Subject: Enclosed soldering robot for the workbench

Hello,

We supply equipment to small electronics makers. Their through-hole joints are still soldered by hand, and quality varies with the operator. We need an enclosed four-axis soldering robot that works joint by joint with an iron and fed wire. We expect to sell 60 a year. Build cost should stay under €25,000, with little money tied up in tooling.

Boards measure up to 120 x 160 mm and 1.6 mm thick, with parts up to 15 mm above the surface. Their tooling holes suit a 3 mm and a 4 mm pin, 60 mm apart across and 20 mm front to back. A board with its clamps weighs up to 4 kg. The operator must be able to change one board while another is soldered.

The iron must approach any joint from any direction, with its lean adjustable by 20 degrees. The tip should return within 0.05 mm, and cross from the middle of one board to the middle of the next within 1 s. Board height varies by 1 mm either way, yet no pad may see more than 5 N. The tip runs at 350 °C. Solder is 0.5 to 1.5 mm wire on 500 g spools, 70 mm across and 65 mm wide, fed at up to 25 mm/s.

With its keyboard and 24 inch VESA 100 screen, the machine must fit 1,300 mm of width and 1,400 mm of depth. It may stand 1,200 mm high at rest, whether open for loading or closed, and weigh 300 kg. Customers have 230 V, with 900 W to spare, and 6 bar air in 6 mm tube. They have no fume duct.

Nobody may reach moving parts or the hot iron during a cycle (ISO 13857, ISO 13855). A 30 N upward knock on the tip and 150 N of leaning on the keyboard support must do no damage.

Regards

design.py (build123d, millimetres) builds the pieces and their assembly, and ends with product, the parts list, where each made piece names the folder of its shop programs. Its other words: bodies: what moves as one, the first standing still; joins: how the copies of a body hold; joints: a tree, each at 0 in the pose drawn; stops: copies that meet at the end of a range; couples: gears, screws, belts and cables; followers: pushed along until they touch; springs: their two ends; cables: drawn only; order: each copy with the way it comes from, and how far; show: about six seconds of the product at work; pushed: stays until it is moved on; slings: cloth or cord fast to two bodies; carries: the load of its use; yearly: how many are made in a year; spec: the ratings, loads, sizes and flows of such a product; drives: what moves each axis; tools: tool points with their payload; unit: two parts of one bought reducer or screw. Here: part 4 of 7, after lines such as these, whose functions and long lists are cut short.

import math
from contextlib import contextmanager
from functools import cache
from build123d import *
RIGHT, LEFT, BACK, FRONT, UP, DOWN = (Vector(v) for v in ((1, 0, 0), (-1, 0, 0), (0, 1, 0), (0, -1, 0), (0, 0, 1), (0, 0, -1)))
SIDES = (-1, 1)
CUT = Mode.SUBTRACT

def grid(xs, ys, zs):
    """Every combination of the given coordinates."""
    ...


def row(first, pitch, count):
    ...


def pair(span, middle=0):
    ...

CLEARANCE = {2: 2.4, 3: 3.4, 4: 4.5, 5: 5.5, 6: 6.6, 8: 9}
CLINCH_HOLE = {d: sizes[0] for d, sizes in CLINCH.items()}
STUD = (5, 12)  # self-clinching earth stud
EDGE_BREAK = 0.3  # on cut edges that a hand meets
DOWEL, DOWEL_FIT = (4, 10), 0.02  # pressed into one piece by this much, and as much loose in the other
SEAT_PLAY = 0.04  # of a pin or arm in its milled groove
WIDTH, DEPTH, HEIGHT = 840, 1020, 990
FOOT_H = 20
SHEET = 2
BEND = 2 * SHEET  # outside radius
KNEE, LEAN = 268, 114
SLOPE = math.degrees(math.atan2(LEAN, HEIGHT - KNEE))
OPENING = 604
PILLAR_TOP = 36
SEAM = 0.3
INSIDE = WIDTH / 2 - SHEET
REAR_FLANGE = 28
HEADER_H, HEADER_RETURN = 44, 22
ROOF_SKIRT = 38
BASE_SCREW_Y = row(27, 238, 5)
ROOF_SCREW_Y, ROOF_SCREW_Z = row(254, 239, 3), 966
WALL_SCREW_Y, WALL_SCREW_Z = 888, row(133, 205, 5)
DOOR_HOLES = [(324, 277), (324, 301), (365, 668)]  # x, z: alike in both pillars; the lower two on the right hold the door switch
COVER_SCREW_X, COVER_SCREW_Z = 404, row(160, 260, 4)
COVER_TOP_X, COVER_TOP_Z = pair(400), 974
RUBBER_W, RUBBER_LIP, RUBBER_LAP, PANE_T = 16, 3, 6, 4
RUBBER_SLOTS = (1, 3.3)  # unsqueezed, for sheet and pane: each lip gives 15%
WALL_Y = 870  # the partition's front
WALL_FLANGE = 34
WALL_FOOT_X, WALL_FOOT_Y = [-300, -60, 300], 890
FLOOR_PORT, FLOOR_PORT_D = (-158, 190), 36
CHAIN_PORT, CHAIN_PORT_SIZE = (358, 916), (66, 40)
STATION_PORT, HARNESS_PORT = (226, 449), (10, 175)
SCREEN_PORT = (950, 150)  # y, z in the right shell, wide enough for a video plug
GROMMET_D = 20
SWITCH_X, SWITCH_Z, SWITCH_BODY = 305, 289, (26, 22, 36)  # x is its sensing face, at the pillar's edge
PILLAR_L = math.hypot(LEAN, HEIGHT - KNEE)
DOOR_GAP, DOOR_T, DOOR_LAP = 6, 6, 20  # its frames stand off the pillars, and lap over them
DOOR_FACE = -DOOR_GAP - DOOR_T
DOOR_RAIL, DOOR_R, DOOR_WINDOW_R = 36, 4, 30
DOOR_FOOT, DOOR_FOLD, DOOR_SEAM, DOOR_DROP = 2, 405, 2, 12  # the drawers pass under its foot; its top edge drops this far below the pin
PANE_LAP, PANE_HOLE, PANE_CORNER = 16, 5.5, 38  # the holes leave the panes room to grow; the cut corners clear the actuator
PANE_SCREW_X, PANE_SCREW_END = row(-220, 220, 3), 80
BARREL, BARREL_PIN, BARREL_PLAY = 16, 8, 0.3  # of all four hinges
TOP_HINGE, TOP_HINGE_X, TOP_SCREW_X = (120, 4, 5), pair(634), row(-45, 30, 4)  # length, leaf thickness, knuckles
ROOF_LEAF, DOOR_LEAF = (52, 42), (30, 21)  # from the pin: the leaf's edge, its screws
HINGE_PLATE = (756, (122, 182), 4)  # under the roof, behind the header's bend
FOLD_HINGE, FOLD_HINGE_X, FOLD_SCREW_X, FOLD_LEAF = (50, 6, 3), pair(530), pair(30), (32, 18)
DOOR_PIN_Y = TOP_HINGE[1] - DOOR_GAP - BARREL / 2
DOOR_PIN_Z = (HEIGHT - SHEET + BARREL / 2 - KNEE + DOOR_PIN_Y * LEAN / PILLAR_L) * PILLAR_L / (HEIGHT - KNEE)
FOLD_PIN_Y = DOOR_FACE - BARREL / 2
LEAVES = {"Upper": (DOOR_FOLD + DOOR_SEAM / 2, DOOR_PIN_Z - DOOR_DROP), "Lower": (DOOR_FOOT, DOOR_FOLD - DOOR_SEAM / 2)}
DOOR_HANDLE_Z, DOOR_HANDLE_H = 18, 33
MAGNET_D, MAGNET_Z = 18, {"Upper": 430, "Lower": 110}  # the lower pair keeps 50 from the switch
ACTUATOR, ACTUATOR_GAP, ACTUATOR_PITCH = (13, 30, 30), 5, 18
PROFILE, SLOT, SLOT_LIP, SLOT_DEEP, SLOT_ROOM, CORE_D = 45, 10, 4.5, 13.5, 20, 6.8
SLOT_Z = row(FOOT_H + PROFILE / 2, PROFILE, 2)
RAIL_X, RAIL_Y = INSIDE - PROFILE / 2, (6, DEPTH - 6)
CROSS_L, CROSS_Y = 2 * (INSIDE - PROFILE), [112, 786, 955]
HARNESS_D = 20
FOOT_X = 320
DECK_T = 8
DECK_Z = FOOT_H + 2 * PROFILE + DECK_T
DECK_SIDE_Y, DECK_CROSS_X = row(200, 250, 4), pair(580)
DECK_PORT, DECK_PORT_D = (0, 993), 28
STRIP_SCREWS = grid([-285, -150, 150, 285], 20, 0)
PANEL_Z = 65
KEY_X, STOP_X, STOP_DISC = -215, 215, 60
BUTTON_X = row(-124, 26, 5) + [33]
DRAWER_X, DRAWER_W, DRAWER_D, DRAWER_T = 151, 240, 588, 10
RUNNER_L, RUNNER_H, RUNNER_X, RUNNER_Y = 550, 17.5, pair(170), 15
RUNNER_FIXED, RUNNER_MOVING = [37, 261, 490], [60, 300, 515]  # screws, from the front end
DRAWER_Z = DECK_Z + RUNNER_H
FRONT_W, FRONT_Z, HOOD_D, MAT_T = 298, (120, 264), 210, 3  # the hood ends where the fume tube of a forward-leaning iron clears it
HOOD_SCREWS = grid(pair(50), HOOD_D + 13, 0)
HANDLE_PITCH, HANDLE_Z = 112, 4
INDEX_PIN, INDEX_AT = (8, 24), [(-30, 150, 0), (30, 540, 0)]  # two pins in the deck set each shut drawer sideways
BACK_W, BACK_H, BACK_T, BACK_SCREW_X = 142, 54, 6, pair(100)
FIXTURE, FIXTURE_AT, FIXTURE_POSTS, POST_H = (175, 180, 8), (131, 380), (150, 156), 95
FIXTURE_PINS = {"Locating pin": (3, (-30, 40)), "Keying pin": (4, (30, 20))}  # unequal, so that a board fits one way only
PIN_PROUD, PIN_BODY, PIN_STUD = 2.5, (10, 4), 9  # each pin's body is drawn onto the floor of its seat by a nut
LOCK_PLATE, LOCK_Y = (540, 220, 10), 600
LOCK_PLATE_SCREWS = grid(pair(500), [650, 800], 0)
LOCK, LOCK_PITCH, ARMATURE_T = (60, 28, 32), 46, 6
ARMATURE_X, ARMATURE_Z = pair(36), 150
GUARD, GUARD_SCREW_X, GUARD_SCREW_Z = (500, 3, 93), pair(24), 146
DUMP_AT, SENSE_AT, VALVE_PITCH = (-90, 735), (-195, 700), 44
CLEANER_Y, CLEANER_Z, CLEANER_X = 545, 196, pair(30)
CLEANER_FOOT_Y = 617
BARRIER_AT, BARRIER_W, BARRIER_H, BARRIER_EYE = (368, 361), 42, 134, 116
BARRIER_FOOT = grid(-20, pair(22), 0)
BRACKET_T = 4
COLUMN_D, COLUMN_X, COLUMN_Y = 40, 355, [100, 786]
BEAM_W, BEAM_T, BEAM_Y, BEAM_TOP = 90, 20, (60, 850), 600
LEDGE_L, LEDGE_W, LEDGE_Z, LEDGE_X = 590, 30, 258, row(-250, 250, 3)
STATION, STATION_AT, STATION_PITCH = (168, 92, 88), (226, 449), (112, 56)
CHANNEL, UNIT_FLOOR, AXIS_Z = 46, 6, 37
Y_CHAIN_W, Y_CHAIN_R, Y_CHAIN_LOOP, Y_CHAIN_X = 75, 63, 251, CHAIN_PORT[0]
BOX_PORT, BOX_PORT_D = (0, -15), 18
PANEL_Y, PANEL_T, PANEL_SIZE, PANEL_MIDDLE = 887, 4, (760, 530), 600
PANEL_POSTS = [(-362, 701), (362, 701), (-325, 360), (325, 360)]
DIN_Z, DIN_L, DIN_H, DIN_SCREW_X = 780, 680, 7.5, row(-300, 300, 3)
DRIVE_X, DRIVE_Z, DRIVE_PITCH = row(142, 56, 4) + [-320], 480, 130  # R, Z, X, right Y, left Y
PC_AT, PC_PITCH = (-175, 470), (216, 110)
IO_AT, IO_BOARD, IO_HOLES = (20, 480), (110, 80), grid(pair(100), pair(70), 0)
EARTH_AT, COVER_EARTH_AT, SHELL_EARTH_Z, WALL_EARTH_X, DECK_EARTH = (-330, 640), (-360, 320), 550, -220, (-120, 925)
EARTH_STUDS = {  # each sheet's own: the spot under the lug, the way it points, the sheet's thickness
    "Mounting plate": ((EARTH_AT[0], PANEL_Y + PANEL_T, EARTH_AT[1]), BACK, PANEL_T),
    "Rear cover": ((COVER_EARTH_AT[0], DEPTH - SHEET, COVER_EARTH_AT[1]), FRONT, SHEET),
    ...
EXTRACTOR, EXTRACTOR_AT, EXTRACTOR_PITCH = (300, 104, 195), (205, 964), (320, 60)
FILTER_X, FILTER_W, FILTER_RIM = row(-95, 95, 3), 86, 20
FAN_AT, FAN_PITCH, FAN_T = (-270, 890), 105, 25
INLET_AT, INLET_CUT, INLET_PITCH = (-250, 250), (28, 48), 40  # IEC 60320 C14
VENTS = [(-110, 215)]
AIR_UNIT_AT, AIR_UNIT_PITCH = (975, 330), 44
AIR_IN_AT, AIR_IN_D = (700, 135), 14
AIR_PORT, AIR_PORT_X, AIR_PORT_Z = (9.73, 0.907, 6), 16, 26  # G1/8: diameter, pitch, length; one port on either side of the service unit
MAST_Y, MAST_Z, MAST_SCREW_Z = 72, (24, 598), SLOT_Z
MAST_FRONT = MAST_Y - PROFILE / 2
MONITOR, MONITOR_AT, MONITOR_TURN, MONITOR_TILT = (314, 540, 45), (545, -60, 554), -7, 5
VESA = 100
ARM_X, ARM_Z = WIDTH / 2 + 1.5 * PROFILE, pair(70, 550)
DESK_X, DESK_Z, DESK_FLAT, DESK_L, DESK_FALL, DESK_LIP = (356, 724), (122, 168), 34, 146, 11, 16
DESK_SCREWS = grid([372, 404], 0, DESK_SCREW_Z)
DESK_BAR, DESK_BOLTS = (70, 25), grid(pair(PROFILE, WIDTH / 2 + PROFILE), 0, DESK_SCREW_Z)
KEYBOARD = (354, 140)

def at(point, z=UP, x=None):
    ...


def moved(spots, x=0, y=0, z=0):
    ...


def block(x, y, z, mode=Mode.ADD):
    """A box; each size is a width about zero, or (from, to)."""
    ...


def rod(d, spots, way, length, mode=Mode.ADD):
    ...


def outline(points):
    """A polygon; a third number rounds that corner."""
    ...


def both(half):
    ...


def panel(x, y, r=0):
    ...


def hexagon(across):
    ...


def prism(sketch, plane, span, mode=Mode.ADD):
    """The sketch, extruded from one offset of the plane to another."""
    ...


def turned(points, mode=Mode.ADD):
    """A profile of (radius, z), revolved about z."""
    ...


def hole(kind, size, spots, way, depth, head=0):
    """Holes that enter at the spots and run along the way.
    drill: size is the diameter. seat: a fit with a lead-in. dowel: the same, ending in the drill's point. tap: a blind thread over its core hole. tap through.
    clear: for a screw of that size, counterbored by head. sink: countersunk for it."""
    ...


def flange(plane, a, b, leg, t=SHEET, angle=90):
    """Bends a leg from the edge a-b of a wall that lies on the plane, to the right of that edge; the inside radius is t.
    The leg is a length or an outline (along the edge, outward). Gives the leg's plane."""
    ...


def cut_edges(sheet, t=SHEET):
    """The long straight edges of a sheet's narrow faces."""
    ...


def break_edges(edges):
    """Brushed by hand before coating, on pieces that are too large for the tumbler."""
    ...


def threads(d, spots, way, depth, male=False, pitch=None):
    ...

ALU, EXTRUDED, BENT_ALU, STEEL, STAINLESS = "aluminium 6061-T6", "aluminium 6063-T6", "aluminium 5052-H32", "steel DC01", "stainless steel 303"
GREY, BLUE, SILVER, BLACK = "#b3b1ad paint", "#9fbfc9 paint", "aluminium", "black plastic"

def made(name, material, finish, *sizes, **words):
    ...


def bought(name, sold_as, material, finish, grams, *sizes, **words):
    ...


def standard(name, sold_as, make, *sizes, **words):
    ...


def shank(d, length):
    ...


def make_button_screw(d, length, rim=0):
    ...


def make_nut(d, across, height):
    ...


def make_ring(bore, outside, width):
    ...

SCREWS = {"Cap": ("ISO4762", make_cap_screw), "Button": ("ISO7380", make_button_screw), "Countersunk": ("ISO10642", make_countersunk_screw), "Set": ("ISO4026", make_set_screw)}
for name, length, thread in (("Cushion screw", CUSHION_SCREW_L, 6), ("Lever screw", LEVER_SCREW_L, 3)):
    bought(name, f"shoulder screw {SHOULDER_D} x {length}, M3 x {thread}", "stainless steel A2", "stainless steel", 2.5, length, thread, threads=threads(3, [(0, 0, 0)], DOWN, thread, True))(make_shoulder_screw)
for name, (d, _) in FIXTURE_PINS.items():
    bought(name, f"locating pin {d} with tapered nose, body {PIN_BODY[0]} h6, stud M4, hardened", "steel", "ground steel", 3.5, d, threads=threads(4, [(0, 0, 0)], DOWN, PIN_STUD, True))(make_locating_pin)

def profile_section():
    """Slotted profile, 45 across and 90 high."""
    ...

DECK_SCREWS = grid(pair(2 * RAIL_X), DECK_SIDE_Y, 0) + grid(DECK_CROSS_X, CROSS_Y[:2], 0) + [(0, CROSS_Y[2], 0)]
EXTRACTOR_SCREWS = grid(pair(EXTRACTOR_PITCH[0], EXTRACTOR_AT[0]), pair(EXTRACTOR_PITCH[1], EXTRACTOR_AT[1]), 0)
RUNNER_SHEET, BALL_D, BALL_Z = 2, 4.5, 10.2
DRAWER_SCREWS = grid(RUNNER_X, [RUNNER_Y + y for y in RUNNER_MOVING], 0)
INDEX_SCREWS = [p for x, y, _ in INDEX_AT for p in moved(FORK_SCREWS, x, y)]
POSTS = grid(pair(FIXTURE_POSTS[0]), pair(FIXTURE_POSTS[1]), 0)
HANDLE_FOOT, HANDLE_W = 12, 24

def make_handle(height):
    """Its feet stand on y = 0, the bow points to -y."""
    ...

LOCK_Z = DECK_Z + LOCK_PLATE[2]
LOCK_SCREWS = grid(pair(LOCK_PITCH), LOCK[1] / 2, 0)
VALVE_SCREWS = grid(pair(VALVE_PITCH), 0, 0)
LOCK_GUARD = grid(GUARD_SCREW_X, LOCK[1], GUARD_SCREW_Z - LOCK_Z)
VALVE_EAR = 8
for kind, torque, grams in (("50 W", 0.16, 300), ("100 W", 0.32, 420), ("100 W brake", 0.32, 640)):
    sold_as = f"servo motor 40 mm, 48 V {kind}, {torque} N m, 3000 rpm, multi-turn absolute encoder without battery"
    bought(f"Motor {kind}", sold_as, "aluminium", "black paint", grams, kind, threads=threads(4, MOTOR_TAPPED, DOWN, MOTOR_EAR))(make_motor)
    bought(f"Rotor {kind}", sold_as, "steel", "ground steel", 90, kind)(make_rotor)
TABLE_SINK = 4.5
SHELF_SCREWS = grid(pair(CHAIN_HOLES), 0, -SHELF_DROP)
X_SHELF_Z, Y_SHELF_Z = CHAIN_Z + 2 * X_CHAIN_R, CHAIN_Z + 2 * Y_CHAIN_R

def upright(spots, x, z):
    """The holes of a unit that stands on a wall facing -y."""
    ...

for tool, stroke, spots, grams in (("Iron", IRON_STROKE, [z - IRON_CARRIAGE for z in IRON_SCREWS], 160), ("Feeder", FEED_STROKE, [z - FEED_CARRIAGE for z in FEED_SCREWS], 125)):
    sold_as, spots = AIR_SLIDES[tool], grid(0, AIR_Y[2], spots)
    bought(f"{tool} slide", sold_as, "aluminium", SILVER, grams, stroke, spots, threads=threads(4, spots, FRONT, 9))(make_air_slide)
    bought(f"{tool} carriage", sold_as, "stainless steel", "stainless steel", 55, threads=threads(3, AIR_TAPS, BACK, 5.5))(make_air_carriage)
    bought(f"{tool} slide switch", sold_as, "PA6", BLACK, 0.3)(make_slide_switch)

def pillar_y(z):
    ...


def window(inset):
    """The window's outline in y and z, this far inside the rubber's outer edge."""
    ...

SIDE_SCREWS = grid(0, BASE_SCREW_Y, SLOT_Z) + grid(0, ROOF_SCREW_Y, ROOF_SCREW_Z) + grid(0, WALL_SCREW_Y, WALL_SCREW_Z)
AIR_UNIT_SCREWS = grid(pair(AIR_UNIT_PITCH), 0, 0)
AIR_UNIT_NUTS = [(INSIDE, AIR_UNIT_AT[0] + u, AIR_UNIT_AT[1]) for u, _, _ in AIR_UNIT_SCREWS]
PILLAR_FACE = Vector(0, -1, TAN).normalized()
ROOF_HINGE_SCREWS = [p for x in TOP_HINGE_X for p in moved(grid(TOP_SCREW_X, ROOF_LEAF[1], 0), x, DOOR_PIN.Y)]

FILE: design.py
@made("Left shell", STEEL, GREY, -1)
@made("Right shell", STEEL, GREY, 1)
def make_shell(side):
    """The side wall with its pillar. The pillar's two faces meet at the knee in a fine open seam, which is not welded"""
    half = math.radians(SLOPE / 2)
    knee = (BEND, KNEE - BEND * math.tan(half))
    brow = (LEAN + BEND * math.tan(math.pi / 4 - half), HEIGHT - BEND)
    rear = DEPTH - SHEET - BEND
    slope = Vector(brow) - Vector(knee)
    wide, narrow = (WIDTH - OPENING) / 2 - BEND, PILLAR_TOP - BEND
    wall, step = Plane.YZ.offset(-WIDTH / 2), slope.normalized() * SEAM
    with BuildPart() as shell:
        prism(outline([(BEND, FOOT_H), knee, brow, (rear, HEIGHT - BEND), (rear, FOOT_H)]), wall, (0, SHEET))
        flange(wall, (BEND, FOOT_H), (BEND, knee[1] - SEAM), wide)
        run = slope.length - 2 * SEAM
        flange(wall, Vector(knee) + step, Vector(brow) - step, [(0, 0), (run, 0), (run + 3, 1), (run + 3, narrow), (0, wide)])
        flange(wall, (brow[0] + 1, brow[1]), (rear - 1, brow[1]), narrow)
        flange(wall, (rear, HEIGHT - BEND - 1), (rear, FOOT_H), REAR_FLANGE - BEND)
        break_edges(cut_edges(shell.part))
        prism(window(RUBBER_LAP), wall, (0, SHEET), CUT)
        rod(7, moved(SIDE_SCREWS, -WIDTH / 2), RIGHT, SHEET, CUT)
        rod(CLEARANCE[3], [(-x, pillar_y(z), z) for x, z in DOOR_HOLES], -PILLAR_FACE, SHEET, CUT)
        rod(CLINCH_HOLE[4], grid(-COVER_SCREW_X, DEPTH - SHEET, COVER_SCREW_Z), FRONT, SHEET, CUT)
        rod(STUD[0], [(-COVER_SCREW_X, DEPTH - SHEET, SHELL_EARTH_Z)], FRONT, SHEET, CUT)
        if side > 0:
            mirror(about=Plane.YZ, mode=Mode.REPLACE)
            rod(9, grid(WIDTH / 2, MAST_Y, MAST_SCREW_Z), LEFT, SHEET, CUT)
            rod(FLOOR_PORT_D, [(WIDTH / 2, *SCREEN_PORT)], LEFT, SHEET, CUT)
            rod(AIR_IN_D + 0.3, [(WIDTH / 2, *AIR_IN_AT)], LEFT, SHEET, CUT)
            rod(CLINCH_HOLE[4], AIR_UNIT_NUTS, RIGHT, SHEET, CUT)
            rod(CLINCH_HOLE[6], DESK_SCREWS, BACK, SHEET, CUT)
    return shell.part


@bought("Window rubber", "glazing profile, EPDM, for 2 mm sheet and 4 mm pane", "rubber EPDM", "black rubber", 330)
def make_window_rubber():
    """The shell's middle lies on x = 0."""
    with BuildPart() as rubber:
        prism(window(0) - window(RUBBER_W), Plane.YZ, SHEET + 2 * RUBBER_LIP)
        fillet([e for e in rubber.edges() if abs(e.center().X) > RUBBER_LIP], 1.8)
        prism(window(-1) - window(RUBBER_LAP), Plane.YZ, RUBBER_SLOTS[0], CUT)
        prism(window(RUBBER_W - RUBBER_LAP), Plane.YZ, RUBBER_SLOTS[1], CUT)
    return rubber.part


@made("Window", "PC", "clear")
def make_window():
    with BuildPart() as pane:
        prism(window(RUBBER_W - RUBBER_LAP + 0.5), Plane.YZ, PANE_T)
    return pane.part


SWITCH_SCREWS = [(x - SWITCH_X, 0, (z - SWITCH_Z) / math.cos(math.radians(SLOPE))) for x, z in DOOR_HOLES[:2]]


@bought("Door switch", "coded magnetic safety switch, two channels, 24 V, range 8 mm, with threaded inserts", "PBT", "#c9a227 plastic", 20, threads=threads(3, SWITCH_SCREWS, BACK, 6))
def make_door_switch():
    with BuildPart() as switch:
        prism(panel((0, SWITCH_BODY[1]), SWITCH_BODY[2], 2), Plane.YZ, (0, SWITCH_BODY[0]))
        rod(3, SWITCH_SCREWS, BACK, 6, CUT)
    return switch.part


@made("Roof", STEEL, GREY)
def make_roof():
    """Its underside lies on z = 0; the front is bent down into the header."""
    top = HEIGHT - SHEET
    half, neck = INSIDE - BEND, WIDTH / 2 - PILLAR_TOP - 1
    front = pillar_y(top) + SHEET + SEAM + BEND * math.tan(math.radians(45 - SLOPE / 2))
    skirt, rear, drop = (LEAN + 24, WALL_Y - 10), DEPTH - SHEET - BEND, HEADER_H - 2 * BEND
    with BuildPart() as roof:
        prism(outline(both([(neck, front), (neck, LEAN + 10, 2), (half, LEAN + 10), (half, rear)])), Plane.XY, (0, SHEET))
        flange(Plane.XY, (-half, skirt[0]), (-half, skirt[1]), ROOF_SKIRT - BEND, angle=-90)
        flange(Plane.XY, (half, skirt[1]), (half, skirt[0]), ROOF_SKIRT - BEND, angle=-90)
        flange(Plane.XY, (-neck, rear), (neck, rear), REAR_FLANGE - BEND, angle=-90)
        header = flange(Plane.XY, (neck, front), (-neck, front), drop, angle=SLOPE - 90)
        flange(header, (0, drop), (2 * neck, drop), HEADER_RETURN - BEND, angle=-90)
        for side in SIDES:
            rod(CLINCH_HOLE[6], grid(side * INSIDE, ROOF_SCREW_Y, ROOF_SCREW_Z - top + SHEET), LEFT * side, SHEET, CUT)
        rod(CLINCH_HOLE[4], grid(COVER_TOP_X, DEPTH - SHEET, COVER_TOP_Z - top + SHEET), FRONT, SHEET, CUT)
        rod(STUD[0], [(0, DEPTH - SHEET, COVER_TOP_Z - top + SHEET)], FRONT, SHEET, CUT)
        rod(CLEARANCE[4], ROOF_HINGE_SCREWS, UP, SHEET, CUT)
    return roof.part


@made("Hinge plate", "mild steel S235", "zinc steel")
def make_hinge_plate():
    """Stiffens the roof from below, and holds the screws of both top hinges. Its top lies on z = 0."""
    w, d, t = HINGE_PLATE
    with BuildPart() as plate:
        prism(panel(w, d, 3), Plane.XY, (-t, 0))
        hole("tap through", 4, ROOF_HINGE_SCREWS, DOWN, t)
    return plate.part


STATION_SCREWS = grid(pair(STATION_PITCH[0]), 0, pair(STATION_PITCH[1]))
MOTOR_PORTS = [(side * COLUMN_X, BEAM_TOP + AXIS_Z) for side in SIDES]


@made("Partition", STEEL, "#c4c4c0 paint")
def make_partition():
    """Its face lies on y = 0."""
    half, low, top, wall = INSIDE - BEND, DECK_Z + BEND, HEIGHT - 2 * SHEET - 1, Plane.XZ.offset(-SHEET)
    with BuildPart() as partition:
        prism(panel(2 * half, (low, top)), wall, (0, SHEET))
        flange(wall, (-half, low + 1), (-half, top - 8), WALL_FLANGE - BEND, angle=-90)
        flange(wall, (half, top - 8), (half, low + 1), WALL_FLANGE - BEND, angle=-90)
        flange(wall, (half - 40, low), (40 - half, low), WALL_FLANGE - BEND - 2, angle=-90)
        prism(panel(*(pair(size, middle) for size, middle in zip(CHAIN_PORT_SIZE, CHAIN_PORT)), 4), wall, (0, SHEET), CUT)
        rod(FLOOR_PORT_D, [(x, 0, z) for x, z in (FLOOR_PORT, HARNESS_PORT, STATION_PORT)], BACK, SHEET, CUT)
        rod(GROMMET_D, [(x, 0, z) for x, z in MOTOR_PORTS], BACK, SHEET, CUT)
        rod(CLEARANCE[6], [(x, 0, z) for x, z in PANEL_POSTS] + grid(LEDGE_X, 0, LEDGE_Z), BACK, SHEET, CUT)
        rod(CLEARANCE[4], moved(STATION_SCREWS, STATION_AT[0], z=STATION_AT[1]), BACK, SHEET, CUT)
        rod(7, grid(WALL_FOOT_X, WALL_FOOT_Y - WALL_Y, DECK_Z), UP, SHEET, CUT)
        for side in SIDES:
            rod(CLINCH_HOLE[6], grid(side * INSIDE, WALL_SCREW_Y - WALL_Y, WALL_SCREW_Z), LEFT * side, SHEET, CUT)
        rod(CLINCH_HOLE[4], moved(SHELF_SCREWS, Y_CHAIN_X, z=Y_SHELF_Z), BACK, SHEET, CUT)
        rod(STUD[0], [(WALL_EARTH_X, WALL_FOOT_Y - WALL_Y, DECK_Z)], UP, SHEET, CUT)
    return partition.part


@bought("Port grommet", "rubber grommet for a 66 x 40 cut-out in 2 mm sheet", "rubber", "black rubber", 5)
def make_port_grommet():
    w, h = CHAIN_PORT_SIZE
    with BuildPart() as grommet:
        for grow, span in ((0, SHEET), (2, (SHEET / 2, SHEET / 2 + 1.5)), (0.7, (-SHEET / 2 - 1.5, -SHEET / 2))):
            prism(panel(w + 2 * grow, h + 2 * grow, 4 + grow), Plane.XZ, span)
        prism(panel(w - 3, h - 3, 2.5), Plane.XZ, SHEET + 3, CUT)
    return grommet.part


COVER_SCREWS = grid(pair(2 * COVER_SCREW_X), 0, COVER_SCREW_Z) + grid(COVER_TOP_X, 0, COVER_TOP_Z)
FAN_SCREWS = grid(pair(FAN_PITCH), pair(FAN_PITCH), 0)
INLET_SCREWS = grid(pair(INLET_PITCH), 0, 0)


@made("Rear cover", BENT_ALU, GREY)
def make_rear_cover():
    """Its inside lies on y = 0."""
    with BuildPart() as cover:
        with BuildSketch(Plane.XZ):
            add(panel(WIDTH - BEND, (FOOT_H, HEIGHT - 1), 3))
            with Locations(*VENTS):
                with GridLocations(1, 14, 1, 9):
                    SlotOverall(180, 6, mode=CUT)
            with Locations(FAN_AT):
                with GridLocations(1, 10, 1, 9):
                    SlotOverall(90, 6, mode=CUT)
            with Locations(INLET_AT):
                RectangleRounded(*INLET_CUT, 1, mode=CUT)
            with Locations((EXTRACTOR_AT[0], DECK_Z + EXTRACTOR[2] / 2)):  # the extractor's face closes this window, and its filters pull out through it
                RectangleRounded(FILTER_X[-1] - FILTER_X[0] + FILTER_W + 6, EXTRACTOR[2] - 2 * FILTER_RIM + 6, 3, mode=CUT)
        extrude(amount=-SHEET)
        rod(5, COVER_SCREWS, BACK, SHEET, CUT)
        rod(STUD[0], [(COVER_EARTH_AT[0], 0, COVER_EARTH_AT[1])], BACK, SHEET, CUT)
        rod(CLEARANCE[4], upright(FAN_SCREWS, *FAN_AT), BACK, SHEET, CUT)
        rod(CLEARANCE[3], upright(INLET_SCREWS, *INLET_AT), BACK, SHEET, CUT)
    return cover.part


# Cabinet: units stand on z = 0 with y up

STATION_NAME = "soldering station 230 V 150 W with display, 24 V output and a serial port for set point, standby, ready and alarm"


@bought("Soldering station", STATION_NAME, "steel", "#a9a7a2 paint", 2900, threads=threads(4, STATION_SCREWS, FRONT, 8))
def make_soldering_station():
    """Its back lies on y = 0."""
    w, d, h = STATION
    with BuildPart() as station:
        prism(panel(w, h, 4), Plane.XZ, (0, d))
        prism(panel(w - 10, h - 10, 2), Plane.XZ, (d - 1, d), CUT)
        prism(panel((-62, -2), (6, 30), 1), Plane.XZ, (d - 3, d), CUT)
        prism(panel((64, 68), (8, 32), 1), Plane.XZ, (d - 2, d), CUT)
        for x in (-52, -34, -16, 20, 46):
            block(pair(11, x), (-d - 0.5, 1 - d), pair(11, -18))
        rod(4, STATION_SCREWS, FRONT, 8, CUT)
    return station.part


@bought("Station display", STATION_NAME, "glass", "#2d3327 plastic", 15)
def make_station_display():
    with BuildPart() as display:
        prism(panel((-61.8, -2.2), (6.2, 29.8), 1), Plane.XZ, (STATION[1] - 3, STATION[1] - 1.5))
    return display.part


DRIVE_SCREWS = grid(0, pair(DRIVE_PITCH), 0)
PC_SCREWS = grid(pair(PC_PITCH[0]), pair(PC_PITCH[1]), 0)
EAR = 3

@made("Mounting plate", BENT_ALU, SILVER)
def make_mounting_plate():
    """Its front lies on y = 0."""
    units = [p for x in DRIVE_X for p in upright(DRIVE_SCREWS, x, DRIVE_Z)] + upright(PC_SCREWS, *PC_AT) + grid(DIN_SCREW_X, 0, DIN_Z)
    with BuildPart() as plate:
        prism(panel(PANEL_SIZE[0], pair(PANEL_SIZE[1], PANEL_MIDDLE), 5), Plane.XZ, (-PANEL_T, 0))
        rod(7, [(x, 0, z) for x, z in PANEL_POSTS], BACK, PANEL_T, CUT)
        rod(GROMMET_D, [(x, 0, z) for x, z in (*MOTOR_PORTS, STATION_PORT)], BACK, PANEL_T, CUT)
        rod(12, moved(STATION_SCREWS, STATION_AT[0], z=STATION_AT[1]), BACK, PANEL_T, CUT)  # a key reaches the station's screws
        rod(STUD[0], [(EARTH_AT[0], 0, EARTH_AT[1])], BACK, PANEL_T, CUT)
        hole("tap through", 4, units, BACK, PANEL_T)
        hole("tap through", 3, upright(IO_HOLES, *IO_AT), BACK, PANEL_T)
    return plate.part


bought("Earth lug", "ring terminal M5 for 2.5 mm2 earth wire", "tinned copper", "tin", 0.5, 5.3, 10, 1)(make_ring)


@bought("Mounting rail", "top-hat rail EN 60715, 35 x 7.5", "zinc steel", "zinc steel", 210)
def make_mounting_rail():
    with BuildPart() as rail:
        prism(outline(both([(13.5, 0), (13.5, DIN_H - 1), (17.5, DIN_H - 1), (17.5, DIN_H), (12.5, DIN_H), (12.5, 1)])), Plane.YZ, DIN_L)
        hole("clear", 4, grid(DIN_SCREW_X, 0, 0), UP, 1)
    return rail.part


DIN_SIZE = {"Breaker": (36, 85, 70), "Mains filter": (40, 100, 80), "Drive supply": (86, 125, 115), "Control supply": (63, 125, 113),
            "Contactor": (45, 77, 86), "Safety relay": (45, 100, 112), "Terminal row": (124, 50, 45), "End clamp": (9.5, 50, 35)}
DIN_STEP = 0.6  # the terminals' shoulders, as a share of the depth


@bought("Breaker", "circuit breaker, two poles, C10, 230 V", "PA6 V0", "#dcdcd8 plastic", 230, "Breaker")
@bought("Mains filter", "mains filter 250 V 10 A", "steel", "zinc steel", 400, "Mains filter")
@bought("Drive supply", "enclosed power supply 100 to 240 V, 48 V 480 W, 10 A", "aluminium", SILVER, 1600, "Drive supply")
@bought("Control supply", "enclosed power supply 100 to 240 V, 24 V 240 W, 10 A", "aluminium", SILVER, 1000, "Control supply")
@bought("Contactor", "safety contactor, four poles 9 A, with mirror contact, coil 24 V", "PA6 V0", "grey plastic", 480, "Contactor")
@bought("Safety relay", "configurable safety relay, 20 inputs, 6 safe outputs, EtherCAT, 24 V", "PA6 V0", "yellow plastic", 290, "Safety relay")
@bought("Terminal row", "row of 24 terminal blocks 2.5 mm2, six with fuses, eight for earth", "PA6 V0", "grey plastic", 220, "Terminal row")
@bought("End clamp", "screw end clamp for a 35 mm mounting rail", "PA6 V0", "grey plastic", 14, "End clamp")
def make_rail_unit(name):
    w, h, d = DIN_SIZE[name]
    with BuildPart() as unit:
        prism(outline(both([(h / 2, 2), (h / 2, DIN_STEP * d), (h / 2 - 14, DIN_STEP * d), (h / 2 - 14, d, 2)])), Plane.YZ, w)
        prism(outline(both([(17.7, 2), (16.9, DIN_H - 1.05), (17.55, DIN_H - 1.05), (17.55, DIN_H)])), Plane.YZ, w, CUT)  # catches for the rail
        count = max(int(w // 12), 1)
        rod(5, grid(row(6 - 6 * count, 12, count), pair(h - 14), DIN_STEP * d), DOWN, 3, CUT)
    return unit.part


DRIVE_SIZE, PC_SIZE = (34, 116, 90), (196, 150, 62)


@bought("Servo drive", "servo drive 48 V, 5 A, 15 A peak, 24 V logic, EtherCAT, brake output; safe stop, torque off, limited speed and limited position on two-channel inputs", "aluminium", "black paint", 450)
def make_servo_drive():
    w, h, d = DRIVE_SIZE
    with BuildPart() as drive:
        block(w, DRIVE_PITCH + 12, (0, EAR))
        block((6 - w / 2, w / 2), h, (EAR, d))
        for z in row(12, 12, 7):
            block((-w / 2, 0), h, pair(2, z))
        for y in row(-36, 36, 3):
            block((-2, 10), pair(24, y), (d, d + 8))  # three keyed plugs
        hole("clear", 4, DRIVE_SCREWS, UP, EAR)
    return drive.part


@bought("Industrial PC", "fanless industrial PC with motion controller, 24 V 40 W", "aluminium", "dark grey paint", 2400)
def make_industrial_pc():
    w, h, d = PC_SIZE
    with BuildPart() as pc:
        block(PC_PITCH[0] + 14, h - 20, (0, EAR))
        block(w, h, (EAR, d))
        for x in row(-84, 12, 15):
            block(pair(7, x), h, (d - 8, d), CUT)
        hole("clear", 4, PC_SCREWS, UP, EAR)
    return pc.part


@bought("Air service unit", "filter regulator G1/8 with water separator and gauge, 0.5 to 8 bar", "aluminium", SILVER, 280,
        threads=[t for end in SIDES for t in threads(AIR_PORT[0], [(end * AIR_PORT_X, 0, AIR_PORT_Z)], LEFT * end, AIR_PORT[2] + 2, pitch=AIR_PORT[1])])
def make_air_service_unit():
    with BuildPart() as unit:
        block(AIR_UNIT_PITCH + 12, 30, (0, EAR))
        block(32, 36, (EAR, 46))
        rod(28, [(0, -88, 26)], BACK, 140)
        rod(30, [(0, 0, 46)], UP, 12)
        for end in SIDES:
            rod(AIR_PORT[0], [(end * AIR_PORT_X, 0, AIR_PORT_Z)], LEFT * end, AIR_PORT[2] + 2, CUT)
        hole("clear", 4, AIR_UNIT_SCREWS, UP, EAR)
    return unit.part


@bought("Fume extractor", "fume extractor 24 V 60 W with dust, particle and gas filters", "steel", "#7f8488 paint", 6200)
def make_fume_extractor():
    w, d, h = EXTRACTOR
    with BuildPart() as extractor:
        block(EXTRACTOR_PITCH[0] + 14, d - 20, (0, EAR))
        prism(panel(w, d, 5), Plane.XY, (EAR, h))
        for x in FILTER_X:
            block(pair(FILTER_W, x), (d / 2 - 1.5, d / 2), (FILTER_RIM, h - FILTER_RIM), CUT)  # the three filter cassettes
        rod(18, [(w / 2 - 30, 0, h)], UP, 12)
        hole("clear", 4, moved(EXTRACTOR_SCREWS, -EXTRACTOR_AT[0], -EXTRACTOR_AT[1]), UP, EAR)
    return extractor.part


@bought("Fan", "axial fan 120 x 120 x 25, 24 V 3 W, 135 m3/h", "PBT", BLACK, 150)
def make_fan():
    with BuildPart() as fan:
        prism(panel(120, 120, 5), Plane.XY, (0, FAN_T))
        rod(115, [(0, 0, 0)], UP, FAN_T, CUT)
        rod(42, [(0, 0, 2)], UP, FAN_T - 2)
        block(118, 5, (FAN_T - 3, FAN_T))
        block(5, 118, (FAN_T - 3, FAN_T))
        with PolarLocations(37, 7):
            with Locations(Location((0, 0, 11), (35, 0, 0))):
                Box(36, 24, 1.5)
        hole("clear", 4, FAN_SCREWS, UP, FAN_T)
    return fan.part


@bought("Mains inlet", "fused mains inlet C14 with two-pole switch, flanged, 250 V 10 A", "PA6 V0", BLACK, 35)
def make_mains_inlet():
    with BuildPart() as inlet:
        prism(panel(50, 52, 4), Plane.XY, (0, EAR))
        prism(panel(INLET_CUT[0] - 1, INLET_CUT[1] - 1, 1), Plane.XY, (-26, 0))
        prism(panel(23, (-21, -5), 2), Plane.XY, (-15, EAR), CUT)
        for x in row(-7, 7, 3):
            block(pair(2, x), pair(4, -11 if x == 0 else -15), (-15, 0))
        block(19, (8, 21), (EAR, EAR + 4))
        hole("clear", 3, INLET_SCREWS, UP, EAR)
    return inlet.part


@bought("Air inlet", "bulkhead push-in fitting M14 x 1 for 6 mm tube", "brass", "nickel", 18, threads=threads(AIR_IN_D, [(0, 0, 0)], DOWN, 14, True, 1))
def make_air_inlet():
    with BuildPart() as fitting:
        prism(hexagon(17), Plane.XY, (0, 5))
        rod(AIR_IN_D, [(0, 0, -14)], UP, 26)
        rod(6, [(0, 0, -14)], UP, 26, CUT)
    return fitting.part


@bought("Port fitting", "push-in fitting G1/8 for 6 mm tube", "brass", "nickel", 11, threads=threads(AIR_PORT[0], [(0, 0, 0)], DOWN, AIR_PORT[2], True, AIR_PORT[1]))
def make_port_fitting():
    with BuildPart() as fitting:
        prism(hexagon(13), Plane.XY, (0, 14))
        rod(AIR_PORT[0], [(0, 0, -AIR_PORT[2])], UP, AIR_PORT[2] + 1)
        rod(6, [(0, 0, -AIR_PORT[2])], UP, AIR_PORT[2] + 14, CUT)
    return fitting.part


bought("Air inlet nut", "panel nut M14 x 1", "brass", "nickel", 4, AIR_IN_D, 17, 4, threads=threads(AIR_IN_D, [(0, 0, 0)], UP, 4, pitch=1))(make_nut)


@bought("Grommet", "rubber grommet for a 20 mm hole in 2 mm sheet", "rubber", "black rubber", 1.4, GROMMET_D, SHEET)
@bought("Large grommet", "rubber grommet for a 36 mm hole in 2 mm sheet", "rubber", "black rubber", 3, FLOOR_PORT_D, SHEET)
@bought("Plate grommet", "rubber grommet for a 20 mm hole in 4 mm sheet", "rubber", "black rubber", 1.5, GROMMET_D, PANEL_T)
@bought("Deck grommet", "rubber grommet for a 28 mm hole in 8 mm plate", "rubber", "black rubber", 3, DECK_PORT_D, DECK_T)
@bought("Cable sleeve", "rubber sleeve grommet for a 20 mm hole, 45 long", "rubber", "black rubber", 7, HARNESS_D, PROFILE)
@bought("Small grommet", "rubber grommet for an 18 mm hole in 4 mm sheet", "rubber", "black rubber", 1.3, BOX_PORT_D, BRACKET_T)
def make_grommet(d, t):
    r, h = d / 2, t / 2
    with BuildPart() as grommet:
        turned([(r - 2, -h - 1.5), (r + 0.7, -h - 1.5), (r + 0.7, -h), (r, -h), (r, h), (r + 2, h), (r + 2, h + 1.5), (r - 2, h + 1.5)])
    return grommet.part


@bought("Blind grommet", "closed rubber grommet for a 36 mm hole in 2 mm sheet", "rubber", "black rubber", 5)
def make_blind_grommet():
    with BuildPart() as grommet:
        add(make_grommet(FLOOR_PORT_D, SHEET))
        rod(FLOOR_PORT_D, [(0, 0, -SHEET / 2 - 1.5)], UP, 1.5)
    return grommet.part


# Monitor and keyboard

@made("Mast", EXTRUDED, "#4a4946 paint")
def make_mast():
    """The profile of the base, upright, with its 90 along x."""
    with BuildPart() as mast:
        prism(profile_section(), Plane((0, 0, 0), x_dir=BACK, z_dir=UP), MAST_Z)
        break_edges(mast.faces().filter_by(Axis.Z).edges())
        hole("clear", 8, grid(PROFILE, 0, MAST_SCREW_Z), LEFT, 2 * PROFILE, head=SLOT_DEEP)
    return mast.part


MONITOR_NAME = "24 inch monitor with VESA 100 mount, 24 V 25 W"
MONITOR_FRAME = Location(MONITOR_AT, (0, 0, MONITOR_TURN)) * Location((0, 0, 0), (90 - MONITOR_TILT, 0, 0))
VESA_SCREWS = grid(pair(VESA), pair(VESA), -MONITOR[2])
CHIN, BEZEL = 17, 9


@bought("Monitor", MONITOR_NAME, "ABS", BLACK, 2100, threads=threads(4, VESA_SCREWS, UP, 9))
def make_monitor():
    """Upright, with its face on z = 0."""
    w, h, d = MONITOR
    with BuildPart() as monitor:
        prism(panel(w, h, 3), Plane.XY, (-12, 0))
        loft([Plane.XY.offset(z).location * panel((shrink / 3 - w / 2 + 2, w / 2 - 2 - shrink), h - 4 - 3 * shrink, 10 + shrink / 3) for z, shrink in ((-12, 0), (-32, 20), (-d, 50))])
        block((-w / 2, w / 2 - BEZEL), h - 2 * BEZEL, (-2, 0), CUT)
        block((-w / 2, CHIN - w / 2), h, (-2, 0), CUT)
        rod(4, VESA_SCREWS, UP, 9, CUT)
    return monitor.part


@bought("Screen", MONITOR_NAME, "glass", "#a9c4bd plastic", 1200)
def make_screen():
    w, h, _ = MONITOR
    with BuildPart() as screen:
        block((CHIN - w / 2 + 1, w / 2 - BEZEL - 1), h - 2 * BEZEL - 2, (-2, -0.5))
    return screen.part


@bought("Monitor trim", MONITOR_NAME, "ABS", SILVER, 40)
def make_monitor_trim():
    w, h, _ = MONITOR
    with BuildPart() as trim:
        prism(panel((-w / 2, CHIN - w / 2), h, 3), Plane.XY, (-2, 2))
    return trim.part


BALL = (MONITOR_FRAME * Location((0, 0, -MONITOR[2] - 22))).position
ARM_ROOT = Vector(ARM_X, MAST_FRONT, sum(ARM_Z) / 2)
ARM_T, VESA_T = 6, 3


@bought("Monitor mount", "monitor mount for slotted profile, VESA 100, with locked ball head, 10 kg", "aluminium", "black paint", 420)
def make_monitor_mount():
    """Its back lies on y = 0."""
    ball, d = BALL - ARM_ROOT, MONITOR[2]
    with BuildPart() as head:
        prism(panel(VESA + 16, VESA + 16, 6), Plane.XY, (-d - VESA_T, -d))
        rod(32, [(0, 0, -d - VESA_T)], DOWN, 22 - VESA_T)
        hole("clear", 4, VESA_SCREWS, DOWN, VESA_T)
    with BuildPart() as mount:
        prism(panel(24, 90, 5), Plane.XZ, (0, ARM_T))
        prism(outline([(-11, -ARM_T), (11, -ARM_T), (ball.X + 12, ball.Y + 26, 4), (ball.X + 12, ball.Y + 14), (ball.X - 16, ball.Y + 14)]), Plane.XY, pair(30, ball.Z))
        rod(12, [ball], BACK, 16)
        with Locations(ball):
            Sphere(10)
        add(Location(-ARM_ROOT) * MONITOR_FRAME * head.part)
        hole("clear", 6, grid(0, 0, [z - ARM_ROOT.Z for z in ARM_Z]), FRONT, ARM_T)
    return mount.part


def desk_planes():
    """The frame of the tray's slope: origin at the rear right, y down the slope."""
    flat = Location((DESK_X[1] - 2 * BRACKET_T, -2 * BRACKET_T - DESK_FLAT, DESK_Z[1] - BRACKET_T), (0, 0, 180))
    return flat * Location((0, 0, -BRACKET_T), (-DESK_FALL, 0, 0)) * Location((0, 0, BRACKET_T))


DESK_W = DESK_X[1] - DESK_X[0] - 4 * BRACKET_T


@made("Keyboard tray", BENT_ALU, SILVER)
def make_keyboard_tray():
    t, top = BRACKET_T, Plane.XY.offset(DESK_Z[1] - BRACKET_T)
    left, right, edge = DESK_X[0] + 2 * t, DESK_X[1] - 2 * t, -2 * t - DESK_FLAT
    with BuildPart() as tray:
        prism(panel((left, right), (edge, -2 * t)), top, (0, t))
        flange(top, (left, -2 * t), (right, -2 * t), DESK_Z[1] - DESK_Z[0] - 2 * t, t, -90)
        slope = flange(top, (right, edge), (left, edge), DESK_L, t, -DESK_FALL)
        for root in (((1, DESK_L), (DESK_W - 1, DESK_L)), ((0, 14), (0, DESK_L - 1)), ((DESK_W, DESK_L - 1), (DESK_W, 14))):
            with BuildPart() as lip:
                flange(slope, *root, DESK_LIP - 2 * t, t)
                break_edges([e for e in lip.edges() if t + EDGE_BREAK < e.length < DESK_LIP])  # its two ends
        rod(7, DESK_SCREWS + DESK_BOLTS, FRONT, t, CUT)
        break_edges(cut_edges(tray.part, t) + [e for e in tray.edges() if e.is_closed])
    return tray.part


@made("Tray spacer", ALU, SILVER)
def make_tray_spacer():
    """Leads a hand's weight on the tray into the mast"""
    with BuildPart() as spacer:
        block(DESK_BAR[0], (0, MAST_FRONT), DESK_BAR[1])
        hole("clear", 6, grid(pair(PROFILE), 0, 0), BACK, MAST_FRONT)
    return spacer.part


@bought("Keyboard", "wireless keyboard with touchpad, 354 x 140", "ABS", "#4d4d4f plastic", 390)
def make_keyboard():
    """It stands on z = 0, with its front edge on y = 0."""
    w, d = KEYBOARD
    key, left, top = 17.4, 8 - w / 2, 15
    with BuildPart() as keyboard:
        prism(panel(w, (0, d), 9), Plane.XY, (0, top))
        chamfer(keyboard.faces().sort_by(Axis.Z)[-1].edges(), 2)
        prism(panel((left - 1, left + 15 * key + 1), (7, 9 + 6 * key), 2), Plane.XY, (top - 2, top), CUT)
        prism(panel((w / 2 - 80, w / 2 - 8), (30, 100), 3), Plane.XY, (top - 0.6, top), CUT)
        with BuildSketch(Plane.XY.offset(top - 2)):
            with Locations(*[(left + (i + 0.5) * key, 8 + (j + 0.5) * key) for i in range(15) for j in range(6) if j or not 4 <= i < 9]):
                Rectangle(key - 2, key - 2)
            with Locations((left + 6.5 * key, 8 + key / 2)):
                Rectangle(5 * key - 2, key - 2)
            with Locations((w / 2 - 62, 18), (w / 2 - 26, 18), *[(x, 114) for x in row(w / 2 - 68, 24, 3)], (left + 12, d - 15)):
                Rectangle(22, 12)
        extrude(amount=3.5)
    return keyboard.part


# Folding door

def door_edge(z, inset):
    """Half the door's width, this far inside its edge, which runs along the pillar's."""
    return OPENING / 2 + DOOR_LAP - inset + (WIDTH / 2 - PILLAR_TOP - OPENING / 2) * z / PILLAR_L


def door_outline(leaf, inset, r=0):
    low, high = LEAVES[leaf]
    return outline(both([(door_edge(z, inset), z, r) for z in (low + inset, high - inset)]))


def pane_screws(leaf):
    (low, high), inset = LEAVES[leaf], DOOR_RAIL - PANE_LAP / 2
    stiles = [(side * door_edge(z, inset), 0, z) for side in SIDES for z in (low + PANE_SCREW_END, high - PANE_SCREW_END)]
    return grid(PANE_SCREW_X, 0, [low + inset, high - inset]) + stiles


MAGNETS = {leaf: grid(pair(2 * door_edge(z, DOOR_LAP / 2)), -DOOR_GAP, z) for leaf, z in MAGNET_Z.items()}
TOP_HINGE_SCREWS = [p for x in TOP_HINGE_X for p in moved(grid(TOP_SCREW_X, -DOOR_GAP, DOOR_PIN_Z - DOOR_LEAF[1]), x)]
FOLD_HINGE_SCREWS = {leaf: [p for x in FOLD_HINGE_X for p in moved(grid(FOLD_SCREW_X, DOOR_FACE, z), x)] for leaf, z in zip(("Lower", "Upper"), pair(2 * FOLD_LEAF[1], DOOR_FOLD))}
DOOR_HANDLE_SCREWS = grid(pair(HANDLE_PITCH), DOOR_FACE, DOOR_HANDLE_Z)
ACTUATOR_AT = (SWITCH_X - ACTUATOR_GAP - ACTUATOR[0] / 2, -DOOR_GAP, (SWITCH_Z - KNEE) * PILLAR_L / (HEIGHT - KNEE))
ACTUATOR_SCREWS = grid(0, 0, pair(ACTUATOR_PITCH))

# Laid back, the door rests with its handle on the roof; folded, the lower frame meets the top hinges' barrels
DOOR_REST = Vector(DOOR_PIN_Z - DOOR_HANDLE_Z - HANDLE_W / 2, DOOR_PIN_Y - DOOR_FACE + DOOR_HANDLE_H)
DOOR_SWING = 270 - SLOPE - math.degrees(math.atan2(DOOR_REST.Y, DOOR_REST.X) - math.asin(BARREL / 2 / DOOR_REST.length))
FOLD_REST = Vector(DOOR_PIN_Z - DOOR_FOLD, DOOR_PIN_Y - FOLD_PIN_Y)
FOLD_SWING = 180 + math.degrees(math.atan2(FOLD_REST.Y, FOLD_REST.X))


@made("Upper door frame", BENT_ALU, SILVER, "Upper")
@made("Lower door frame", BENT_ALU, SILVER, "Lower")
def make_door_frame(leaf):
    with BuildPart() as ring:
        prism(door_outline(leaf, 0, DOOR_R), Plane.XZ, (DOOR_GAP, -DOOR_FACE))
        prism(door_outline(leaf, DOOR_RAIL, DOOR_WINDOW_R), Plane.XZ, (DOOR_GAP, -DOOR_FACE), CUT)
        hole("tap through", 4, moved(pane_screws(leaf), y=-DOOR_GAP) + MAGNETS[leaf], FRONT, DOOR_T)
        hole("tap through", 5, FOLD_HINGE_SCREWS[leaf], BACK, DOOR_T)
        if leaf == "Upper":
            hole("tap through", 4, TOP_HINGE_SCREWS, FRONT, DOOR_T)
        else:
            hole("tap through", 5, DOOR_HANDLE_SCREWS, BACK, DOOR_T)
            hole("clear", 3, moved(ACTUATOR_SCREWS, *ACTUATOR_AT), FRONT, DOOR_T)
    return ring.part


@made("Upper door pane", "PC", "clear", "Upper")
@made("Lower door pane", "PC", "clear", "Lower")
def make_door_pane(leaf):
    """Its front lies on y = 0, against the inside of its frame."""
    with BuildPart() as pane:
        prism(door_outline(leaf, DOOR_RAIL - PANE_LAP), Plane.XZ, (-PANE_T, 0))
        if leaf == "Lower":
            chamfer(pane.edges().filter_by(Axis.Y).group_by(Axis.Z)[0], PANE_CORNER)
        fillet(pane.edges().filter_by(Axis.Y), DOOR_R)
        hole("drill", PANE_HOLE, moved(pane_screws(leaf), y=PANE_T), FRONT, PANE_T)
    return pane.part


TOP_HINGE_NAME = "torque hinge 120 x 82, stainless, 11 N m both ways, turns 260 degrees, for M4"
FOLD_HINGE_NAME = "torque hinge 50 x 64, 3.5 N m both ways, for M5"


@bought("Top hinge fixed leaf", TOP_HINGE_NAME, "stainless steel 304", "stainless steel", 300, TOP_HINGE, ROOF_LEAF, ("clear", 4, TOP_SCREW_X), True)
@bought("Top hinge moving leaf", TOP_HINGE_NAME, "stainless steel 304", "stainless steel", 140, TOP_HINGE, DOOR_LEAF, ("clear", 4, TOP_SCREW_X), False)
@bought("Fold hinge fixed leaf", FOLD_HINGE_NAME, "zinc", "black paint", 95, FOLD_HINGE, FOLD_LEAF, ("sink", 5, FOLD_SCREW_X), True)
@bought("Fold hinge moving leaf", FOLD_HINGE_NAME, "zinc", "black paint", 60, FOLD_HINGE, FOLD_LEAF, ("sink", 5, FOLD_SCREW_X), False)
def make_hinge_leaf(hinge, leaf, screws, fixed):
    """The pin lies along x, the leaf points to +y with its back under the barrel. The friction cartridge is inside"""
    (length, t, knuckles), (width, screw_y), (kind, d, screw_x) = hinge, leaf, screws
    r, pitch = BARREL / 2, (length + BARREL_PLAY) / knuckles
    with BuildPart() as half:
        prism(outline(both([(length / 2, r + BARREL_PLAY), (length / 2, width, 3)])), Plane.XY, (-r, t - r))
        for x in row(-length / 2, pitch, knuckles)[0 if fixed else 1::2]:
            rod(BARREL, [(x, 0, 0)], RIGHT, pitch - BARREL_PLAY)
            block((x, x + pitch - BARREL_PLAY), (0, r + BARREL_PLAY), (-r, t - r))
        if fixed:
            rod(BARREL_PIN, [(-length / 2, 0, 0)], RIGHT, length)
        else:
            rod(BARREL_PIN + SEAT_PLAY, [(-length / 2, 0, 0)], RIGHT, length, CUT)
        hole(kind, d, grid(screw_x, screw_y, t - r), DOWN, t)
    return half.part


@bought("Door magnet", f"rubber-coated pot magnet {MAGNET_D} x {DOOR_GAP} with stud M4 x {DOOR_T}, 25 N", "steel", "black rubber", 7, threads=threads(4, [(0, 0, 0)], DOWN, DOOR_T, True))
def make_door_magnet():
    """Stop and catch in one: it holds on the steel pillar."""
    with BuildPart() as magnet:
        turned([(0, DOOR_GAP), (MAGNET_D / 2, DOOR_GAP, 1), (MAGNET_D / 2, 0), (2, 0), *shank(4, DOOR_T)])
    return magnet.part


@bought("Door actuator", "coded actuator for the door's safety switch, with threaded inserts", "PBT", "#c9a227 plastic", 20, threads=threads(3, ACTUATOR_SCREWS, BACK, 6))
def make_door_actuator():
    """A coded magnet, without leads. It stands on y = 0, and reaches past the pillar's edge to face the switch."""
    with BuildPart() as actuator:
        prism(panel((0, ACTUATOR[1]), ACTUATOR[2], 2), Plane.YZ, ACTUATOR[0])
        rod(3, ACTUATOR_SCREWS, BACK, 6, CUT)
    return actuator.part


bought("Door handle", "low bow handle, 112 mm between holes, polyamide", "PA6-GF30", BLACK, 42, DOOR_HANDLE_H)(make_handle)
bought("Pane screw", "flanged button head screw M4 x 10", "stainless steel A2", "stainless steel", 1.6, 4, 10, 9.4, threads=threads(4, [(0, 0, 0)], DOWN, 10, True))(make_button_screw)


# Fitting: where each copy stands, what it moves with, and the order of assembly

places, bodies, joins, benches = {}, {}, [], [[]]


class Link:
    """A frame in one of the robot's bodies."""

    def __init__(self, body, frame=Location()):
        self.body, self.frame = body, frame
        bodies.setdefault(body, [])

    def __mul__(self, where):
        return Link(self.body, self.frame * (where if isinstance(where, Location) else Location(tuple(where))))

    def on(self, body):
        return Link(body, self.frame)

    def point(self, spot=(0, 0, 0)):
        return [round(v, 3) for v in (self * spot).frame.position]

    def way(self, direction):
        return [round(v, 6) for v in (self * direction).frame.position - self.frame.position]

    def place(self, name, where=(0, 0, 0)):
        places.setdefault(name, []).append((self * where).frame)
        bodies[self.body].append(f"{name}-{len(places[name])}")
        return bodies[self.body][-1]

    def put(self, copies, way, travel):
        benches[-1].append({"put": copies, "from": self.way(way), "travel": travel})
        return copies

    def fit(self, name, way, travel, *wheres):
        """Places copies of a piece, which come from that way."""
        return self.put([self.place(name, where) for where in wheres or [(0, 0, 0)]], way, travel)

    def drive(self, name, length, spots, way):
        return self.fit(name, -way, length + 2, *[at(p, -way) for p in spots])

    def screw(self, kind, d, length, spots, way):
        """Screws whose heads bear on the spots, driven along the way."""
        norm, make = SCREWS[kind]
        return self.drive(standard(f"{kind} screw M{d}x{length}", f"{norm} M{d}x{length}", make, d, length), length, spots, way)

    def bearing(self, name, where, way, travel, turning):
        return self.put([self.place(f"{name} outer ring", where), self.on(turning).place(f"{name} inner ring", where)], way, travel)

    def slot_nuts(self, d, spots, out, along, travel):
        """Slid in from the profile's end, under spots on its face."""
        return self.fit(f"Slot nut M{d}", along, travel, *[at(Vector(p) - out * SLOT_LIP, out, along) for p in spots])

    def clinch_nuts(self, d, sheet, spots, way):
        join(sheet, self.fit(f"Clinch nut M{d}", way, 4, *[at(p, way) for p in spots]), "press")

    def dowels(self, piece, spots, way):
        """Pressed into the piece, to stand out of it by half."""
        join(piece, self.fit("Dowel pin", way, DOWEL[1], *[at(Vector(p) - way * DOWEL[1] / 2, way) for p in spots]), "press")

    def earth(self, name):
        """A stud pressed into the sheet on a bare spot, with its lug and nut."""
        spot, way, t = EARTH_STUDS[name]
        post = self * at(spot, way)
        join(f"{name}-1", post.fit("Earth stud", DOWN, STUD[1] + 2, (0, 0, -t)), "press")
        post.fit("Earth lug", UP, STUD[1])
        post.fit("Earth nut", UP, STUD[1], (0, 0, 1))

    @contextmanager
    def bench(self, name, *moves):
        """What is fitted inside is built aside first; the moves lead from its place outward."""
        benches.append([])
        yield
        steps = benches.pop()
        benches[-1] += [{"group": name, "steps": steps}, {"put": [f"@{name}"], "path": [self.way(move) for move in moves]}]


def join(first, others, kind):
    joins.extend([first, other, kind] for other in ([others] if isinstance(others, str) else others))


def laid(copies, how):
    benches[-1].append({"put": copies, "in_place": how})
    return copies


HALF_TURN = Location((0, 0, 0), (0, 0, 180))
HAND = {-1: "left", 1: "right"}
frame = Link("frame")


def fit_base():
    middle, top = sum(SLOT_Z) / 2, DECK_Z - DECK_T
    for y in CROSS_Y:
        with frame.bench(f"cross rail at {y}", UP * 100):
            frame.fit("Cross rail", UP, 100, (0, y, middle))
            frame.fit("Cable sleeve", BACK, PROFILE + 5, at((0, y, middle), BACK))
            frame.slot_nuts(6, [(x, y, top) for x, v, _ in DECK_SCREWS if v == y], UP, RIGHT, CROSS_L)
            if y != CROSS_Y[1]:
                frame.slot_nuts(8, grid(pair(2 * FOOT_X), y, FOOT_H), DOWN, RIGHT, CROSS_L)
                frame.fit("Foot", DOWN, 15, *grid(pair(2 * FOOT_X), y, FOOT_H))
    for side in SIDES:
        with frame.bench(f"{HAND[side]} rail", RIGHT * side * 50):
            frame.fit("Side rail", UP, 100, Location((side * RAIL_X, 0, middle), (0, 90 - 90 * side, 0)))
            frame.slot_nuts(6, grid(side * RAIL_X, DECK_SIDE_Y, top), UP, BACK, DEPTH)
            frame.slot_nuts(6, grid(side * INSIDE, BASE_SCREW_Y[:1], SLOT_Z), RIGHT * side, BACK, DEPTH)
            if side > 0:
                frame.slot_nuts(8, grid(INSIDE, MAST_Y, MAST_SCREW_Z), RIGHT, BACK, DEPTH)
            frame.slot_nuts(6, grid(side * INSIDE, BASE_SCREW_Y[1:], SLOT_Z), RIGHT * side, BACK, DEPTH)
        frame.screw("Cap", 8, 45, grid(side * (INSIDE - SLOT_DEEP), CROSS_Y, SLOT_Z), LEFT * side)
    frame.fit("Deck", UP, 30, (0, 0, DECK_Z))
    frame.screw("Cap", 6, 20, moved(DECK_SCREWS, z=DECK_Z), DOWN)
    frame.fit("Deck grommet", UP, 12, (*DECK_PORT, DECK_Z - DECK_T / 2))
    frame.fit("Earth lug", UP, 5, (*DECK_EARTH, DECK_Z))
    frame.screw("Cap", 5, 8, [(*DECK_EARTH, DECK_Z + 1)], DOWN)
    with frame.bench("control strip", FRONT * 80):
        strip, = frame.fit("Control strip", FRONT, 50, (0, 0, FOOT_H))
        frame.clinch_nuts(4, strip, moved(STRIP_SCREWS, z=top - SHEET), DOWN)
        behind = at((0, 0, -SHEET), DOWN, RIGHT)
        *buttons, key, stop = [frame * at((x, 0, PANEL_Z), FRONT, RIGHT) for x in (*BUTTON_X, KEY_X, STOP_X)]
        for button, colour in zip(buttons, ("Green", "Red", "Red", "White", "White", "White")):
            button.put([button.place("Button body"), button.place(f"{colour} lens")], UP, 40)
            button.fit("Button nut", DOWN, 35, behind)
        lock, _, blade = key.put([key.place(name) for name in ("Key switch", "Key bezel", "Key")], UP, 20)
        join(lock, blade, "snap")  # the tumblers hold the key
        stop.fit("Stop disc", UP, 5)
        stop.put([stop.place(name, (0, 0, 1)) for name in ("Stop button", "Stop mushroom")], UP, 20)
        for switch in (key, stop):
            switch.fit("Contact block", DOWN, 20, behind)
    frame.screw("Cap", 4, 12, moved(STRIP_SCREWS, z=DECK_Z), DOWN)

def fit_drawer(side):
    fixed = frame * (side * DRAWER_X, 0, DECK_Z)
    drawer = fixed.on(f"{HAND[side]} drawer") * (0, 0, RUNNER_H)
    join("Deck-1", fixed.fit("Index pin", UP, DECK_T + 2, *moved(INDEX_AT, z=-DECK_T)), "press")
    for k, x in enumerate(RUNNER_X, 1):
        runner = fixed * (x, RUNNER_Y, 0)
        runner.put([runner.place("Runner outer rail"), runner.on(f"{HAND[side]} runner {k}").place("Runner middle rail"), runner.on(drawer.body).place("Runner inner rail")], UP, 20)
        runner.screw("Button", 4, 8, grid(0, RUNNER_FIXED, RUNNER_SHEET), DOWN)
    with drawer.bench(f"{HAND[side]} drawer plate", UP * 30):
        drawer.fit("Drawer plate", UP, 20)
        drawer.fit("Index fork", DOWN, 10, *INDEX_AT)
        drawer.screw("Cap", 4, 16, moved(INDEX_SCREWS, z=DRAWER_T - TABLE_SINK), DOWN)  # tightened last, with the drawer shut
    drawer.screw("Cap", 4, 10, moved(DRAWER_SCREWS, z=DRAWER_T - TABLE_SINK), DOWN)
    hood, = drawer.fit("Drawer front", FRONT, HOOD_D + 40)
    drawer.screw("Cap", 4, 10, moved(HOOD_SCREWS, z=DRAWER_T + SHEET), DOWN)
    drawer.fit("Handle", FRONT, 20, (0, 0, HANDLE_Z))
    drawer.screw("Cap", 5, 25, grid(pair(HANDLE_PITCH), -HANDLE_FOOT, HANDLE_Z), BACK)
    join(hood, drawer.fit("Mat", UP, 10, (0, 0, FRONT_Z[1] - DRAWER_Z)), "glue")
    back = drawer * (0, DRAWER_D, 0)
    with back.bench(f"{HAND[side]} drawer back", BACK * 30):
        back.fit("Drawer back", BACK, 20)
        back.fit("Armature", BACK, 10, (0, BACK_T, ARMATURE_Z - DRAWER_Z))
        back.screw("Cap", 4, 10, grid(ARMATURE_X, 0, ARMATURE_Z - DRAWER_Z), BACK)
    back.screw("Cap", 5, 16, grid(BACK_SCREW_X, BACK_T, DRAWER_T / 2), FRONT)
    fixture = drawer * (side * (FIXTURE_AT[0] - DRAWER_X), FIXTURE_AT[1], DRAWER_T)
    fixture.fit("Fixture post", UP, 10, *POSTS)
    plate = fixture * (0, 0, POST_H)
    with plate.bench(f"{HAND[side]} fixture", UP * 20):
        plate.fit("Fixture plate", UP, 10)
        for name, (_, spot) in FIXTURE_PINS.items():
            plate.fit(name, UP, PIN_STUD + PIN_BODY[1] + 2, (*spot, FIXTURE[2] - PIN_BODY[1]))
            plate.fit("Pin nut", DOWN, 8, at((*spot, 0), DOWN))
    plate.screw("Countersunk", 5, 16, moved(POSTS, z=FIXTURE[2]), DOWN)


def fit_floor():
    frame.fit("Lock plate", UP, 60, (0, 0, DECK_Z))
    frame.screw("Cap", 6, 16, moved(LOCK_PLATE_SCREWS, z=LOCK_Z), DOWN)
    floor = frame * (0, 0, LOCK_Z)
    locks = grid(pair(2 * DRAWER_X), LOCK_Y, 0)
    floor.fit("Drawer lock", BACK, 20, *locks)
    floor.screw("Cap", 4, 40, [p for x, y, _ in locks for p in moved(LOCK_SCREWS, x, y, LOCK[2])], DOWN)
    floor.fit("Guard", UP, 40, (0, LOCK_Y + LOCK[1], 0))
    floor.screw("Button", 4, 8, [p for x, y, _ in locks for p in moved(LOCK_GUARD, x, y + GUARD[1])], FRONT)
    for name, spot in (("Dump valve", DUMP_AT), ("Pressure switch", SENSE_AT)):
        floor.fit(name, UP, 20, (*spot, 0))
        floor.screw("Cap", 4, 16, moved(VALVE_SCREWS, *spot, VALVE_EAR), DOWN)
    with floor.bench("tip cleaner", UP * 150):
        floor.fit("Cleaner bracket", UP, 20)
        cleaner = frame * (0, CLEANER_Y, CLEANER_Z)
        cleaner.put([cleaner.place("Tip cleaner")] + [cleaner.place("Cleaner brush", (x, 0, 24)) for x in pair(26)], UP, 20)
        cleaner.screw("Cap", 4, 8, grid(CLEANER_X, 0, -BRACKET_T), UP)
    floor.screw("Cap", 4, 10, grid(CLEANER_X, CLEANER_FOOT_Y, BRACKET_T), DOWN)
    for side in SIDES:
        post = frame * Location((side * BARRIER_AT[0], BARRIER_AT[1], DECK_Z), (0, 0, 90 - 90 * side))
        post.fit("Barrier post", UP, 20)
        post.screw("Cap", 4, 10, moved(BARRIER_FOOT, z=BRACKET_T), DOWN)
        post.fit("Light barrier", LEFT, 10, (-BRACKET_T, 0, BARRIER_EYE))
        post.screw("Button", 3, 8, grid(0, 0, [BARRIER_EYE, BARRIER_EYE - 25]), LEFT)
